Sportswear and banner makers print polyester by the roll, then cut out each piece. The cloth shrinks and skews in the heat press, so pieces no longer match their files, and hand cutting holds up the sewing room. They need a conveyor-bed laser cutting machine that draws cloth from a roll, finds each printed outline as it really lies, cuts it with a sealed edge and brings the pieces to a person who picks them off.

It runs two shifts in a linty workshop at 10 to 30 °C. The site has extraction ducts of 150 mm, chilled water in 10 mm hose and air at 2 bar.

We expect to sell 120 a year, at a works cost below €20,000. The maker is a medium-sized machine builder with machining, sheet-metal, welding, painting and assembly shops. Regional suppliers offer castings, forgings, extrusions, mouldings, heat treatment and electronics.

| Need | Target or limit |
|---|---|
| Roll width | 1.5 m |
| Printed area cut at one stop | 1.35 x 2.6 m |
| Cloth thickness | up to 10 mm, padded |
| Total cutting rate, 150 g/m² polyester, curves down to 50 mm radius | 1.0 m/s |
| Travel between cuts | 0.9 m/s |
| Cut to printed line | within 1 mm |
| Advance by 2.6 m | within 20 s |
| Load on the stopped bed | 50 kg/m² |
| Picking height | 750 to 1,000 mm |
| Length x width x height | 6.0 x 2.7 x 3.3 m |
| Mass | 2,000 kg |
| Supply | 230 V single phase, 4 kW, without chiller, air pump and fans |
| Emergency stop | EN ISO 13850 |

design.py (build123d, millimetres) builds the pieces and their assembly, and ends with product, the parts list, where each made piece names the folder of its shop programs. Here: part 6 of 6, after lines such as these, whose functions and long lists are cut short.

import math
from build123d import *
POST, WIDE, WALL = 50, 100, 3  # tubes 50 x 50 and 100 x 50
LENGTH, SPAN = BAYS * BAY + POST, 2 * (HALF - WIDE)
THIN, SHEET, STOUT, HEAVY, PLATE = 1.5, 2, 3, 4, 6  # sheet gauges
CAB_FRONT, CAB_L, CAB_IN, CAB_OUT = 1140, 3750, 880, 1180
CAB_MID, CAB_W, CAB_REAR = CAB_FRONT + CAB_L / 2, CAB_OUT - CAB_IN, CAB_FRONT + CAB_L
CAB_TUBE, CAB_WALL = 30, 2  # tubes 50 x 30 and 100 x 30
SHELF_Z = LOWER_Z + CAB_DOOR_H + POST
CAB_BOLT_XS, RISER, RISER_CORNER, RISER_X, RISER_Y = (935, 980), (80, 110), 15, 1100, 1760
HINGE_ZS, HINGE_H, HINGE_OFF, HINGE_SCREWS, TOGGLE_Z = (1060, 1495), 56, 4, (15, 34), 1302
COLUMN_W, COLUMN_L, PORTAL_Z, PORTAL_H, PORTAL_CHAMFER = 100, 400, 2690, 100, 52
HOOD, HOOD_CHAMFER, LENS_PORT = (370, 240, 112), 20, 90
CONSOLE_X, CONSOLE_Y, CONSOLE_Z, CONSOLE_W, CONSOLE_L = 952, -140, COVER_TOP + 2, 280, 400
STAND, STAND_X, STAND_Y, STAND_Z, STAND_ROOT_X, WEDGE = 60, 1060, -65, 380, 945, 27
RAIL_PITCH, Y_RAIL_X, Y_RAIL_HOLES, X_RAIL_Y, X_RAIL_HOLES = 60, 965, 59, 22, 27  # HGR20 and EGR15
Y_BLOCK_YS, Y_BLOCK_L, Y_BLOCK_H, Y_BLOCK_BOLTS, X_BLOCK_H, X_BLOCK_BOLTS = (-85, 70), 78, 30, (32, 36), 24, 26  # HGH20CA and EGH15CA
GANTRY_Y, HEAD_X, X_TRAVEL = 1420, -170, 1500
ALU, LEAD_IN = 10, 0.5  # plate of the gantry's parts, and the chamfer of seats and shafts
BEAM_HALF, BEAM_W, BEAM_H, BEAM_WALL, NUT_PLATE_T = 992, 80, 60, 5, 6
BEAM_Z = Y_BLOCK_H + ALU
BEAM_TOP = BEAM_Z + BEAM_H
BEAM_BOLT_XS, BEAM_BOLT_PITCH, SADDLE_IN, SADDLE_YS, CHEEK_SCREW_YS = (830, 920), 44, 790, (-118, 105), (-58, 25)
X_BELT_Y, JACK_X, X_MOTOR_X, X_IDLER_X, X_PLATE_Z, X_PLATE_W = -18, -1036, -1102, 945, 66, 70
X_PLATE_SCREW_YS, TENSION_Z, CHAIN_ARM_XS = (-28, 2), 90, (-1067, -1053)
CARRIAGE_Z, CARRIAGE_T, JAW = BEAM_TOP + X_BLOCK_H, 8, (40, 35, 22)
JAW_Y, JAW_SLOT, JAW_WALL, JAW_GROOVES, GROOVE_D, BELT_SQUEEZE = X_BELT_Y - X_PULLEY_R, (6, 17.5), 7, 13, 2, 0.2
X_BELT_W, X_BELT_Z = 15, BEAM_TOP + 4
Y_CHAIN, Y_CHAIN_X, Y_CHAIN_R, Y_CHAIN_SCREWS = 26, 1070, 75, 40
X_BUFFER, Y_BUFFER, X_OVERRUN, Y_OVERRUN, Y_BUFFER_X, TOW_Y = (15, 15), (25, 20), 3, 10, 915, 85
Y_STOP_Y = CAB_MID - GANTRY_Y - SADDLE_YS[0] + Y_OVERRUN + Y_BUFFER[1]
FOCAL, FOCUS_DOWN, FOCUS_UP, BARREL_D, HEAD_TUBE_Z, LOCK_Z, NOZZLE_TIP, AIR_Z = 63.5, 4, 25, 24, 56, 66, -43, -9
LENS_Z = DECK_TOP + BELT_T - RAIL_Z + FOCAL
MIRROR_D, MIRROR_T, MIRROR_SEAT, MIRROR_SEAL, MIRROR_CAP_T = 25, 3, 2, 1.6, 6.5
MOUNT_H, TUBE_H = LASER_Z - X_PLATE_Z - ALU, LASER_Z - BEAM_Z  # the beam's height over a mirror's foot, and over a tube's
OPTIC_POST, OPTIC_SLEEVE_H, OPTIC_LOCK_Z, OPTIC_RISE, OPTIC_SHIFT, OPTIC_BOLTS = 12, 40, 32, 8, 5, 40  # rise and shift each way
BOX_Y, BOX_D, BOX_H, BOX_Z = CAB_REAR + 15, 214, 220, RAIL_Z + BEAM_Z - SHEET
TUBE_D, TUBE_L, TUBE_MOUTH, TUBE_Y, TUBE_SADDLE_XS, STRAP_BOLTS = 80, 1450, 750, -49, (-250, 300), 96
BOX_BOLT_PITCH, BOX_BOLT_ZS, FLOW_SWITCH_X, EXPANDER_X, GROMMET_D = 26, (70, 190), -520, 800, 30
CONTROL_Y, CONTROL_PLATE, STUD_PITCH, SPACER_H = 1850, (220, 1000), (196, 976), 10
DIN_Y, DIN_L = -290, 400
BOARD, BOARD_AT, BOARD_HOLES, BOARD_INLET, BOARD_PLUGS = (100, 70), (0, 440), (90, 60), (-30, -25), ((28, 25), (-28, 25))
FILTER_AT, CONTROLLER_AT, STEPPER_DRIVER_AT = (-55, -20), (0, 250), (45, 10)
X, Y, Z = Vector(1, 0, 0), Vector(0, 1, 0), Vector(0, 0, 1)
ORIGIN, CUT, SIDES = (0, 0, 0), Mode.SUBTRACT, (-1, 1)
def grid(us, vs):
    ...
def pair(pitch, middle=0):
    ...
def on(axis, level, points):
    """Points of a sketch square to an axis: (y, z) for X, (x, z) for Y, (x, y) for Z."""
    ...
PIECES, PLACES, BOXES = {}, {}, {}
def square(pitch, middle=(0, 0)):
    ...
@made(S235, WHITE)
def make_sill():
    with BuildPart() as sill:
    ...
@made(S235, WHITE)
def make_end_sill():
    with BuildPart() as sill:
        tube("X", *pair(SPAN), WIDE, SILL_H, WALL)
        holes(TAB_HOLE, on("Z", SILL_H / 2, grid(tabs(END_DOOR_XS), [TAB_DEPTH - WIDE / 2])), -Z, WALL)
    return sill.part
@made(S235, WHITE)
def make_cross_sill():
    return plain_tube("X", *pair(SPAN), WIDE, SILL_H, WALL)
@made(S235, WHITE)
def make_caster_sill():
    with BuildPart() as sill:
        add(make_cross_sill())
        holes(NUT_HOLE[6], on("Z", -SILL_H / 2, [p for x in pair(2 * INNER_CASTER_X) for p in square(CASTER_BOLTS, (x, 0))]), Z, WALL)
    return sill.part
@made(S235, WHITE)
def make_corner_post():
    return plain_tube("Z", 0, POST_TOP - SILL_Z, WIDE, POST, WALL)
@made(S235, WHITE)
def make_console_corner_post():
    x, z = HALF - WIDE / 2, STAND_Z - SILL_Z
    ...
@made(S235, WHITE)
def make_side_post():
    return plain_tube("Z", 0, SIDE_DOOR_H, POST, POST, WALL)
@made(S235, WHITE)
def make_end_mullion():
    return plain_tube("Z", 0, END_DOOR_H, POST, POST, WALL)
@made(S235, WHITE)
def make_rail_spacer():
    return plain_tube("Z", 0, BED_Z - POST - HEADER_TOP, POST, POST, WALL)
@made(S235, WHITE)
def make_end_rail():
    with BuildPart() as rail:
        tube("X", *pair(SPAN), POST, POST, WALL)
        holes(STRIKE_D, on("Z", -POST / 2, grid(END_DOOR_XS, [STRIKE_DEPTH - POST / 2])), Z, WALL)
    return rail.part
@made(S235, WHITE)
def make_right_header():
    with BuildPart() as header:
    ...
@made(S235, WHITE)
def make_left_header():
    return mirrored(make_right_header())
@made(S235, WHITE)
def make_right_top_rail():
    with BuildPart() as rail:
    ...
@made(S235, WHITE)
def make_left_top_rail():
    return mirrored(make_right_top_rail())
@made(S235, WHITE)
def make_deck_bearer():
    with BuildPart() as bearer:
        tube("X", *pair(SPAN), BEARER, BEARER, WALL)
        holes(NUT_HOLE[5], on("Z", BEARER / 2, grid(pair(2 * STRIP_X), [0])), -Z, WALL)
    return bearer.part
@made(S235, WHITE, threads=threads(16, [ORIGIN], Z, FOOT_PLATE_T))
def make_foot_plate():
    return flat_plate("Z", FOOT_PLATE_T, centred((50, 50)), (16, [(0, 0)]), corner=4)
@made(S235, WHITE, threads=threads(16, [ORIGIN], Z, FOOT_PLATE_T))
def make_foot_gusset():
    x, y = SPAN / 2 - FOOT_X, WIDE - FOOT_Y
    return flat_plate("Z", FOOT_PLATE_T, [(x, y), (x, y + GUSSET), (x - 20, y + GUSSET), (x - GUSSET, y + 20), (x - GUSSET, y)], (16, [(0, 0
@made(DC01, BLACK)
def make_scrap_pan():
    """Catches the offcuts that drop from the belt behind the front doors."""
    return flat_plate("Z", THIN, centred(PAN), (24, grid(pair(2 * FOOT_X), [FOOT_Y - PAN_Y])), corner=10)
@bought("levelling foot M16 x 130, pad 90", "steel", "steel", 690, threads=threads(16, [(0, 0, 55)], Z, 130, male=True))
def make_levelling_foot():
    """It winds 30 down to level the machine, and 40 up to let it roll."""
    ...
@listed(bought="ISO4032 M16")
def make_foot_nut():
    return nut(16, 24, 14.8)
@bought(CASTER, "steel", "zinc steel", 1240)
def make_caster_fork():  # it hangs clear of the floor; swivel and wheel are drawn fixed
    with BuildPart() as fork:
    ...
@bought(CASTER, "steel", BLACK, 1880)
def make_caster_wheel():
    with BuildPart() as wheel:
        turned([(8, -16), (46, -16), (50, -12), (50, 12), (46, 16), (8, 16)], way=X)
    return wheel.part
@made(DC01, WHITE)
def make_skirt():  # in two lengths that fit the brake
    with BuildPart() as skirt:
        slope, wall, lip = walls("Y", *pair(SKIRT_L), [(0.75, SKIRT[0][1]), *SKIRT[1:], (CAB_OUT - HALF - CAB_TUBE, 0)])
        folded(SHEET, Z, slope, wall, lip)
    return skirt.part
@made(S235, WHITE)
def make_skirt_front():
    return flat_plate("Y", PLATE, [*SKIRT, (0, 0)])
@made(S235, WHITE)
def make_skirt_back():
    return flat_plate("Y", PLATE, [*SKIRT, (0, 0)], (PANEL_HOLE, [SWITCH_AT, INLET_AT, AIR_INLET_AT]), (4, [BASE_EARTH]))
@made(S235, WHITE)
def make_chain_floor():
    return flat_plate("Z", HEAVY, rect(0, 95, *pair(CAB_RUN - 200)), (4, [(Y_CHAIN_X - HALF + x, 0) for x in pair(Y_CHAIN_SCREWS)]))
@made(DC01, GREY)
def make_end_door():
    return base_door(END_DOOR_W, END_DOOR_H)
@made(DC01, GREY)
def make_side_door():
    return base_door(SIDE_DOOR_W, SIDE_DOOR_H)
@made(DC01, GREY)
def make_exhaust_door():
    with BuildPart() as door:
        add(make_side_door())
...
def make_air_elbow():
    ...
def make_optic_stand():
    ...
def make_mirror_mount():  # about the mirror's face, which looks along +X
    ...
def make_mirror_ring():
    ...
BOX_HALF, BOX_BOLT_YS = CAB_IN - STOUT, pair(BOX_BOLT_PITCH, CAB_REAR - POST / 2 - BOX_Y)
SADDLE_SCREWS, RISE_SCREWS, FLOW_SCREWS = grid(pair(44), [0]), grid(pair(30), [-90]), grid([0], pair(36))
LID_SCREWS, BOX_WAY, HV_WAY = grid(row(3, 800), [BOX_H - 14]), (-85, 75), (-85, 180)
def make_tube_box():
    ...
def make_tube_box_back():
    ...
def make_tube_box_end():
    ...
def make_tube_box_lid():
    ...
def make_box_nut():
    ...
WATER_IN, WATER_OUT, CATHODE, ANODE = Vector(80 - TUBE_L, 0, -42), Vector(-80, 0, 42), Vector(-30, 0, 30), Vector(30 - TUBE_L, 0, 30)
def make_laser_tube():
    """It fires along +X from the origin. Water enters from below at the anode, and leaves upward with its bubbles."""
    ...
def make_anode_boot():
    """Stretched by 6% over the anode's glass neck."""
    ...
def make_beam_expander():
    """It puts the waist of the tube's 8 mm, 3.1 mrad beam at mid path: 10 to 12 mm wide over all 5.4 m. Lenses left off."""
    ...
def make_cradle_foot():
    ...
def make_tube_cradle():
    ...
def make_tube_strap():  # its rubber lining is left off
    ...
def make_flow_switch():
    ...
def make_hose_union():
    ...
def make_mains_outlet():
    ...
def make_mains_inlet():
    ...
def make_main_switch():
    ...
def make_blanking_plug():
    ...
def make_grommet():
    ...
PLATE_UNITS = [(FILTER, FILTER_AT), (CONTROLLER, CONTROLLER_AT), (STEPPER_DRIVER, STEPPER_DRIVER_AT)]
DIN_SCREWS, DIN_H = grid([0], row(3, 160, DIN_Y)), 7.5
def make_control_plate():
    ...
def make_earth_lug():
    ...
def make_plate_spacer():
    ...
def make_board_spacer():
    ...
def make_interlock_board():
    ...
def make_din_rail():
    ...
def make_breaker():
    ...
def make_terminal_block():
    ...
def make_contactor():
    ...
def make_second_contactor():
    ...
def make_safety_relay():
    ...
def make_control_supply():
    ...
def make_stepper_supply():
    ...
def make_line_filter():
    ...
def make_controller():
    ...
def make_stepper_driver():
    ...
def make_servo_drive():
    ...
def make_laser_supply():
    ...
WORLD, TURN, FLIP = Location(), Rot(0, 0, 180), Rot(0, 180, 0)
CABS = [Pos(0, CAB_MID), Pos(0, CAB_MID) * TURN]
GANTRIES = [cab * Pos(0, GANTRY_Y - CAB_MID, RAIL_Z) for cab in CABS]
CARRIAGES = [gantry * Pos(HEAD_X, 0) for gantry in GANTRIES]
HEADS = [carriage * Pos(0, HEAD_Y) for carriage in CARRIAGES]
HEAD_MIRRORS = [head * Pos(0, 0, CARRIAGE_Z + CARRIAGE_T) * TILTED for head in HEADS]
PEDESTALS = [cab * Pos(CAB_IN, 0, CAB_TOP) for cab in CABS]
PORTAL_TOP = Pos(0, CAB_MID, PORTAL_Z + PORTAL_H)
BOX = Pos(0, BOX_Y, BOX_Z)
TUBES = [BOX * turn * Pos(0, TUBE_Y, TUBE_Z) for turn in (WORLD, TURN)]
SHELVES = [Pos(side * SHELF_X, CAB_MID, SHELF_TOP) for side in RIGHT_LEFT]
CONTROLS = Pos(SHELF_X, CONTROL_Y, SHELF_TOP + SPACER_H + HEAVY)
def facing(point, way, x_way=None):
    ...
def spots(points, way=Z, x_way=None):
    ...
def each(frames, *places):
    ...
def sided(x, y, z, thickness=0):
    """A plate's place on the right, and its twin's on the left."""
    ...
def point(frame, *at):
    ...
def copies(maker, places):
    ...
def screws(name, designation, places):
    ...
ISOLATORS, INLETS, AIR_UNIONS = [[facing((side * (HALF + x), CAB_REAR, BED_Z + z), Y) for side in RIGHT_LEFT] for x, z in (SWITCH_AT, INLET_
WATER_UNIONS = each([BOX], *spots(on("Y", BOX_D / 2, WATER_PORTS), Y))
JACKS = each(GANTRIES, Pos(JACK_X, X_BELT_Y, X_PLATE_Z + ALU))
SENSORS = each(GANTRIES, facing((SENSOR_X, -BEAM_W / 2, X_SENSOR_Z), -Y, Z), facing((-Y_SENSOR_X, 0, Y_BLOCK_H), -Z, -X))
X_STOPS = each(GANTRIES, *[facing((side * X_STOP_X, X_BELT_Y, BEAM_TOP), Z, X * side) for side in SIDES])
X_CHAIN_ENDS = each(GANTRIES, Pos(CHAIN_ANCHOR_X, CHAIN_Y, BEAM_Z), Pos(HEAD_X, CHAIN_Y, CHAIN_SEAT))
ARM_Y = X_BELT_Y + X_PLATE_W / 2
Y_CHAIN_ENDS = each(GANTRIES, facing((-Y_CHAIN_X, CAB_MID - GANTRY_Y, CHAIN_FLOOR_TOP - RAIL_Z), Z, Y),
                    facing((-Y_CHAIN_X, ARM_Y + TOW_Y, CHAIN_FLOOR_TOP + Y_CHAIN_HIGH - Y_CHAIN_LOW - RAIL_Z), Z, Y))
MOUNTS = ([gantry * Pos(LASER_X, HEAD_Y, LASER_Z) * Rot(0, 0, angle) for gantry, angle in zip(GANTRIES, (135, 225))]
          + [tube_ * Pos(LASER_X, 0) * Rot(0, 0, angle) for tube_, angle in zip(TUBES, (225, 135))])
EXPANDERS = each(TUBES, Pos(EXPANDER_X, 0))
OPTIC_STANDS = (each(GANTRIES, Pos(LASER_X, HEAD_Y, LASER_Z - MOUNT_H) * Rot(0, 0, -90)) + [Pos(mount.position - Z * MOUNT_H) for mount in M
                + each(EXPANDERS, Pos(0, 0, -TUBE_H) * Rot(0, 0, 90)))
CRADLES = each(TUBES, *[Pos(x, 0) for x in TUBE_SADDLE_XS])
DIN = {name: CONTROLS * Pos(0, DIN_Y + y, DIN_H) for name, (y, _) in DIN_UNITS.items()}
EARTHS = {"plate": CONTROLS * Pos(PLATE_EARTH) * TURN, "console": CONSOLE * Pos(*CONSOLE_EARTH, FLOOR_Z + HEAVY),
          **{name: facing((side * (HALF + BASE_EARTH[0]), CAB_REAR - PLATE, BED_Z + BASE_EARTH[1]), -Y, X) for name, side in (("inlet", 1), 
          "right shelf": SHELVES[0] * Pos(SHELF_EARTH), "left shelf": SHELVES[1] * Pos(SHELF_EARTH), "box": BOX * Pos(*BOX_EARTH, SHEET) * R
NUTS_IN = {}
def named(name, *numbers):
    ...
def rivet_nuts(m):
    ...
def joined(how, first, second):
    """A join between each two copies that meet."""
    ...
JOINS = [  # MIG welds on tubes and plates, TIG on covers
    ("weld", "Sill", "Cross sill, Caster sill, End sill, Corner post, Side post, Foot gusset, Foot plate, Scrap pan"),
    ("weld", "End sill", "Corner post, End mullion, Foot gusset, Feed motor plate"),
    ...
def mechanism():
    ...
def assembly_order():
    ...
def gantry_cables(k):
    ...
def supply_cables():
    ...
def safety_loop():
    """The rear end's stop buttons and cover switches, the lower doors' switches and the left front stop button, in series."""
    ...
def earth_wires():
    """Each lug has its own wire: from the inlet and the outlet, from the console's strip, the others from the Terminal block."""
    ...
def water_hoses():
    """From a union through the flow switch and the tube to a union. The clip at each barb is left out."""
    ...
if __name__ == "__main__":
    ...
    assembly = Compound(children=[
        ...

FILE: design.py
        *copies(make_x_motor_plate, each(GANTRIES, Pos(-CHEEK_OUT, X_BELT_Y, X_PLATE_Z))),  # X motor plate

        *copies(make_mirror_plate, each(GANTRIES, Pos(CHEEK_OUT, 0, X_PLATE_Z))),  # Mirror plate
        *screws("X plate screw", "ISO4762 M5x20", each(GANTRIES, *[facing((side * BEAM_HALF, y, X_PLATE_Z + ALU / 2), X * -side)
                                                                   for side in SIDES for y in X_PLATE_SCREW_YS])),  # X plate screw
        *copies(make_x_pulley_stud, JACKS),  # X pulley stud
        *copies(make_x_pulley, JACKS),  # X pulley
        *copies(make_x_stage_belt, each(JACKS, Pos(0, 0, PINION_Z - ALU))),  # X stage belt
        *copies(make_x_belt, each(GANTRIES, Pos(0, X_BELT_Y, X_BELT_Z))),  # X belt
        *copies(make_tension_block, each(GANTRIES, Pos(X_IDLER_X, X_BELT_Y, TENSION_Z))),  # Tension block
        *screws("Tension screw", "ISO4762 M4x30", each(GANTRIES, facing((CHEEK_OUT, X_BELT_Y, TENSION_Z), X))),  # Tension screw
        *copies(make_x_rail, each(GANTRIES, facing((0, X_RAIL_Y, BEAM_TOP), Z, Y))),  # X rail
        *screws("X rail screw", "ISO4762 M4x14", each(GANTRIES, *[Pos(x, X_RAIL_Y, BEAM_TOP + 7.2) for x in X_RAIL_XS])),  # X rail screw
        *copies(make_chain_tray, each(GANTRIES, Pos(0, 0, BEAM_Z))),  # Chain tray
        *screws("Tray screw", "ISO7380 M4x8", each(GANTRIES, *spots(on("Z", BEAM_Z - 2, TRAY_SCREWS), -Z))),  # Tray screw
        *copies(make_chain_arm, each(GANTRIES, Pos(-Y_CHAIN_X, ARM_Y, X_PLATE_Z + ALU / 2))),  # Chain arm
        *screws("Chain arm screw", "ISO4762 M4x12", each(GANTRIES, *spots(on("Y", ARM_Y + HEAVY, grid(CHAIN_ARM_XS, [X_PLATE_Z + ALU / 2])), Y))),  # Chain arm screw
        *copies(make_x_chain_end, X_CHAIN_ENDS),  # X chain end
        *screws("X chain screw", "ISO4762 M3x10", each(X_CHAIN_ENDS, *spots(on("Z", 3, X_ANCHOR_SCREWS)))),  # X chain screw
        *copies(make_y_chain_end, Y_CHAIN_ENDS),  # Y chain end
        *screws("Y chain screw", "ISO4762 M4x8", each(Y_CHAIN_ENDS, *[Pos(0, y, 3) for y in pair(Y_CHAIN_SCREWS)])),  # Y chain screw
        *copies(make_home_sensor, SENSORS),  # Home sensor
        *screws("Sensor screw", "ISO4762 M3x16", each(SENSORS, *spots(on("Z", 11, SENSOR_SCREWS)))),  # Sensor screw
        *copies(make_x_stop, X_STOPS),  # X stop
        *screws("X stop screw", "ISO4762 M4x10", each(X_STOPS, *spots(on("Z", HEAVY, X_STOP_SCREWS)))),  # X stop screw
        *copies(make_x_buffer, each(X_STOPS, facing(Z * X_BUFFER_Z, -X))),  # X buffer
        *copies(make_y_buffer, each(GANTRIES, *[facing((x, y, BEAM_Z - ALU / 2), Y) for y in (SADDLE_YS[1], CAB_MID - GANTRY_Y - Y_STOP_Y)
                                                for x in pair(2 * Y_BUFFER_X)])),  # Y buffer

        *copies(make_x_block, each(CARRIAGES, facing((0, X_RAIL_Y, BEAM_TOP), Z, Y))),  # X block
        *copies(make_carriage, each(CARRIAGES, Pos(0, 0, CARRIAGE_Z))),  # Carriage
        *screws("Carriage screw", "ISO4762 M4x14", each(CARRIAGES, *spots(on("Z", CARRIAGE_Z + CARRIAGE_T, square(X_BLOCK_BOLTS, (0, X_RAIL_Y)))))),  # Carriage screw
        *copies(make_belt_jaw, each(CARRIAGES, Pos(0, JAW_Y, CARRIAGE_Z))),  # Belt jaw
        *screws("Jaw screw", "ISO4762 M4x16", each(CARRIAGES, *spots(on("Z", CARRIAGE_Z + CARRIAGE_T, JAW_SCREWS)))),  # Jaw screw
        *copies(make_belt_pad, each(CARRIAGES, Pos(0, PAD_Y, X_BELT_Z))),  # Belt pad
        *screws("Pad screw", "ISO4026 M4x8", each(CARRIAGES, *spots(on("Y", PAD_Y - 8, PAD_SCREWS), -Y))),  # Pad screw
        *copies(make_head_block, each(HEADS, Pos(0, 0, CARRIAGE_Z + CARRIAGE_T))),  # Head block
        *copies(make_mirror_cap, each(HEAD_MIRRORS, Pos(0, 0, MIRROR_SEAT))),  # Mirror cap
        *copies(make_mirror_o_ring, each(HEAD_MIRRORS, Pos(0, 0, MIRROR_T + MIRROR_SEAL / 2))),  # Mirror o ring
        *screws("Mirror cap screw", "ISO4762 M3x12", each(HEAD_MIRRORS, *spots(on("Z", MIRROR_SEAT + MIRROR_CAP_T, MIRROR_SCREWS)))),  # Mirror cap screw
        *copies(make_head_tube, each(HEADS, Pos(0, 0, HEAD_TUBE_Z))),  # Head tube
        *screws("Head screw", "ISO4762 M3x20", each(HEADS, *spots(on("Z", CARRIAGE_Z - 5, HEAD_SCREWS), -Z))),  # Head screw
        *copies(make_focus_screw, each(HEADS, facing((0, WAIST_R, LOCK_Z), Y))),  # Focus screw
        *copies(make_lens_barrel, HEADS),  # Lens barrel
        *copies(make_lens, each(HEADS, Pos(0, 0, LENS_Z))),  # Lens
        *copies(make_lens_o_ring, each(HEADS, Pos(0, 0, LENS_Z + LENS_T + LENS_SEAL / 2))),  # Lens o ring
        *copies(make_lens_ring, each(HEADS, Pos(0, 0, LENS_Z + LENS_T + LENS_SEAL))),  # Lens ring
        *copies(make_nozzle, HEADS),  # Nozzle
        *copies(make_air_elbow, each(HEADS, Pos(NOZZLE[-1][0], 0, AIR_Z))),  # Air elbow
        *copies(make_mirror_mount, MOUNTS),  # Mirror mount
        *copies(make_mirror, each(MOUNTS, facing(ORIGIN, -X)) + HEAD_MIRRORS),  # Mirror
        *copies(make_mirror_ring, each(MOUNTS, facing(X * -MIRROR_T, -X))),  # Mirror ring
        *copies(make_optic_stand, OPTIC_STANDS),  # Optic stand
        *screws("Post screw", "ISO4026 M5x5", each(OPTIC_STANDS, facing((0, OPTIC_POST / 2 - 0.015 + 5, OPTIC_LOCK_Z), Y))),  # Post screw
        *screws("Mount bolt", "ISO4762 M5x16", each(OPTIC_STANDS[:4], *[Pos(x, 0, PLATE) for x in pair(OPTIC_BOLTS)])),  # Mount bolt
        *screws("Expander bolt", "ISO4762 M5x16", each(OPTIC_STANDS[4:], *[Pos(x, 0, PLATE) for x in pair(OPTIC_BOLTS)])),  # Expander bolt
        *copies(make_beam_expander, EXPANDERS),  # Beam expander

        *copies(make_tube_box, [BOX]),  # Tube box
        *copies(make_tube_box_back, [BOX * Pos(0, BOX_D / 2 - SHEET)]),  # Tube box back
        *copies(make_tube_box_end, sided(BOX_HALF, BOX_Y, BOX_Z, STOUT)),  # Tube box end
        *screws("Box bolt", "ISO4762 M5x12", [BOX * facing((side * BOX_HALF, *at), X * -side) for side in SIDES for at in grid(BOX_BOLT_YS, BOX_BOLT_ZS)]),  # Box bolt
        *copies(make_box_nut, each(PLACES["Box bolt"], Pos(0, 0, -STOUT - CAB_WALL) * FLIP)),  # Box nut
        *copies(make_tube_box_lid, [BOX]),  # Tube box lid
        *screws("Lid screw", "ISO7380 M4x12", each([BOX], *spots(on("Y", BOX_D / 2 + SHEET, LID_SCREWS), Y))),  # Lid screw
        *copies(make_laser_tube, each(TUBES, Pos(TUBE_MOUTH, 0))),  # Laser tube
        *copies(make_anode_boot, each(PLACES["Laser tube"], Pos(ANODE))),  # Anode boot
        *copies(make_cradle_foot, CRADLES),  # Cradle foot
        *copies(make_tube_cradle, CRADLES),  # Tube cradle
        *screws("Rise screw", "ISO4762 M5x20", each(CRADLES, *spots(on("X", 10, RISE_SCREWS), X))),  # Rise screw
        *screws("Cradle screw", "ISO4762 M4x16", each(CRADLES, *spots(on("Z", PLATE - TUBE_H, SADDLE_SCREWS)))),  # Cradle screw
        *copies(make_tube_strap, CRADLES),  # Tube strap
        *screws("Strap screw", "ISO4762 M4x16", each(CRADLES, *[Pos(0, y, 7) for y in pair(STRAP_BOLTS)])),  # Strap screw
        *copies(make_flow_switch, each(TUBES, Pos(FLOW_SWITCH_X, 0, -TUBE_H))),  # Flow switch
        *screws("Flow switch screw", "ISO4762 M4x12", each(PLACES["Flow switch"], *spots(on("Z", 3, FLOW_SCREWS)))),  # Flow switch screw
        *copies(make_hose_union, WATER_UNIONS + AIR_UNIONS),  # Hose union
        *copies(make_mains_inlet, INLETS[:1]),  # Mains inlet
        *copies(make_mains_outlet, INLETS[1:]),  # Mains outlet
        *copies(make_main_switch, ISOLATORS[:1]),  # Main switch
        *copies(make_blanking_plug, ISOLATORS[1:]),  # Blanking plug
        *copies(make_grommet, [facing((STAND_ROOT_X, POST / 2 + side * (POST / 2 - WALL), STAND_Z), Y * side) for side in SIDES]
                + [BOX * facing((side * CAB_IN, *way), X * -side) for side in SIDES for way in (BOX_WAY, HV_WAY)]
                + each(PEDESTALS[:1], *spots(on("Z", -SHEET, COLUMN_WAYS)))
                + each([PORTAL_TOP], *spots(on("Z", STOUT - PORTAL_H, LOFT_WAYS), -Z))),  # Grommet
        *copies(make_riser_grommet, each(CABS, *spots(on("Z", SHELF_Z, grid([RISER_X], pair(2 * RISER_Y)))))),  # Riser grommet

        *copies(make_control_plate, [CONTROLS * Pos(0, 0, -HEAVY)]),  # Control plate
        *copies(make_plate_spacer, each([CONTROLS], *spots(on("Z", -HEAVY - SPACER_H, square(STUD_PITCH))))),  # Plate spacer
        *screws("Plate screw", "ISO7380 M4x10", each([CONTROLS], *spots(on("Z", 0, square(STUD_PITCH))))),  # Plate screw
        *copies(make_earth_lug, list(EARTHS.values())),  # Earth lug
        *screws("Earth screw", "ISO7380 M4x6", each(PLACES["Earth lug"][:4], Pos(0, 0, 1))),  # Earth screw
        *screws("Bonding screw", "ISO7380 M4x10", each(PLACES["Earth lug"][4:], Pos(0, 0, 1))),  # Bonding screw
        *copies(make_din_rail, [CONTROLS * Pos(0, DIN_Y)]),  # Din rail
        *copies(make_breaker, [DIN["Breaker"]]),  # Breaker
        *copies(make_terminal_block, [DIN["Terminal block"]]),  # Terminal block
        *copies(make_contactor, [DIN["Contactor"]]),  # Contactor
        *copies(make_second_contactor, [DIN["Second contactor"]]),  # Second contactor
        *copies(make_safety_relay, [DIN["Safety relay"]]),  # Safety relay
        *copies(make_control_supply, [DIN["Control supply"]]),  # Control supply
        *copies(make_stepper_supply, [DIN["Stepper supply"]]),  # Stepper supply
        *copies(make_line_filter, [CONTROLS * Pos(FILTER_AT)]),  # Line filter
        *copies(make_controller, [CONTROLS * Pos(CONTROLLER_AT)]),  # Controller
        *copies(make_stepper_driver, [CONTROLS * Pos(STEPPER_DRIVER_AT)]),  # Stepper driver
        *screws("Plate unit screw", "ISO7380 M4x6", each([CONTROLS], *spots(on("Z", 2, [p for u in PLATE_UNITS for p in unit_holes(*u)]) + on("Z", 1, DIN_SCREWS)))),  # Plate unit screw
        *copies(make_board_spacer, each([CONTROLS], *spots(on("Z", 0, square(BOARD_HOLES, BOARD_AT))))),  # Board spacer
        *copies(make_interlock_board, [CONTROLS * Pos(*BOARD_AT, SPACER_H)]),  # Interlock board
        *screws("Board screw", "ISO7380 M3x6", each(PLACES["Board spacer"], Pos(0, 0, SPACER_H + 1.6))),  # Board screw
        *copies(make_servo_drive, each(SHELVES, *[Pos(at) for _, at in SHELF_UNITS[:2]])),  # Servo drive
        *copies(make_laser_supply, each(SHELVES, Pos(SHELF_UNITS[2][1]))),  # Laser supply
        *screws("Shelf unit screw", "ISO7380 M4x12", each(SHELVES, *spots(on("Z", 2, [p for u in SHELF_UNITS for p in unit_holes(*u)])))),  # Shelf unit screw

        *rivet_nuts(3),  # Rivet nut M3
        *rivet_nuts(4),  # Rivet nut M4
        *rivet_nuts(5),  # Rivet nut M5
        *rivet_nuts(6),  # Rivet nut M6
    ])

    product = {
        "name": "Conveyor-bed CO2 vision laser cutter, two gantries",
        "yearly": 120,

        "pieces": PIECES,
        **mechanism(),
        "joins": [join for line in JOINS for join in joined(*line)]
                 + [[sleeve, carrier, "crimp"] for carrier, sleeves in NUTS_IN.items() for sleeve in sleeves],
        "tools": [{"on": f"Nozzle-{k + 1}", "at": point(head, 0, 0, NOZZLE_TIP), "payload_kg": 0} for k, head in enumerate(HEADS)],  # a laser head carries no load
        # 230 V 32 A: Mains inlet, the one Main switch, Breaker (C32), Line filter, Terminal block. Its fuses feed the contactors (gG 25 A), the Control supply (T4 A),
        #   and the Mains outlet for chiller and air pump (T6.3 A). The exhaust fans have a supply of their own. What crosses the base lies in the Cable duct.
        # 230 V behind Contactor and Second contactor, 23 A at a power factor of 0.65: Stepper supply, and in each cabinet two Servo drives (400 W) and a Laser supply (650 W).
        # Cores: 6 mm2 from the inlet to the Terminal block, 4 mm2 through the contactors, 2.5 mm2 behind them.
        # Earth: base, cabinets, control plate, tube box and console each have their lug; the gantries have theirs through the motor cables.
        # 48 V 10 A, Stepper supply: Stepper driver (7.2 A), whose cable runs down the right riser to the Feed motor (6 A).
        # 24 V 10 A, Control supply, through fuses of the Terminal block: Controller (T2 A), Safety relay and Interlock board (T1 A each),
        #   and two Lamp switches that feed two lamps each (T2.5 A each).
        # Each Servo drive (8.4 A peak) reaches its motor and encoder by one hybrid cable, and its Home sensor by another, through the Y chain.
        # 28 kV 30 mA, each Laser supply: red lead to the anode under its boot, blue from the cathode straight back. Its 0-5 V monitor output feeds its Meter.
        #   Each Flow switch is wired to the Interlock board, and works a relay there whose contact permits that supply to fire.
        # The Controller's signal cables reach drives, laser supplies, Camera, and the console's panel, knobs, rockers and ports.
        # Four stop buttons, the ten Cover switches (two rear covers, eight lower doors) and one key lie in the Safety relay's loop. It drops both contactors, either of which cuts all drives and both lasers.
        #   The other key resets it, through the contactors' mirror contacts.
        # The driven axes lie level, and have no brake.
        "cables": gantry_cables(0) + gantry_cables(1) + supply_cables() + safety_loop() + earth_wires() + water_hoses(),
        "order": assembly_order(),
        "carries": [{"on": named("Deck panel"), "newtons": 3900}],  # 50 kg on each square metre of bed, with the belt at rest
        "spec": {"size": [2 * (CAB_OUT + 2 * HINGE_OFF), LENGTH - CONSOLE_Y, PORTAL_Z + PORTAL_H + HOOD[2]], "volts": 230, "watts": 4000,
                 "flows": [{"of": "air", "bar": 2, "in": point(head, 25, 0, AIR_Z + 20), "out": point(head, 0, 0, NOZZLE_TIP + 1), "bore": 1.5} for head in HEADS],
                 "grams": 1700000},
        "show": [{"move": {"feed": 190}, "seconds": 1},
                 {"light": True, "seconds": 0.4},
                 {"move": {"Y1": 500, "X1": -400, "Y2": 900, "X2": 400}, "seconds": 1},
                 {"move": {"X1": 400, "Y2": 1500}, "seconds": 0.8},
                 {"move": {"Y1": 1000, "X2": -400}, "seconds": 0.8},
                 {"move": {"Y1": 1500, "X1": -400, "Y2": 900}, "seconds": 0.8},
                 {"move": {"Y1": 500, "X2": 400}, "seconds": 1},
                 {"move": {"Y1": 0, "X1": 0, "Y2": 0, "X2": 0, "feed": 380}, "seconds": 1}],
    }
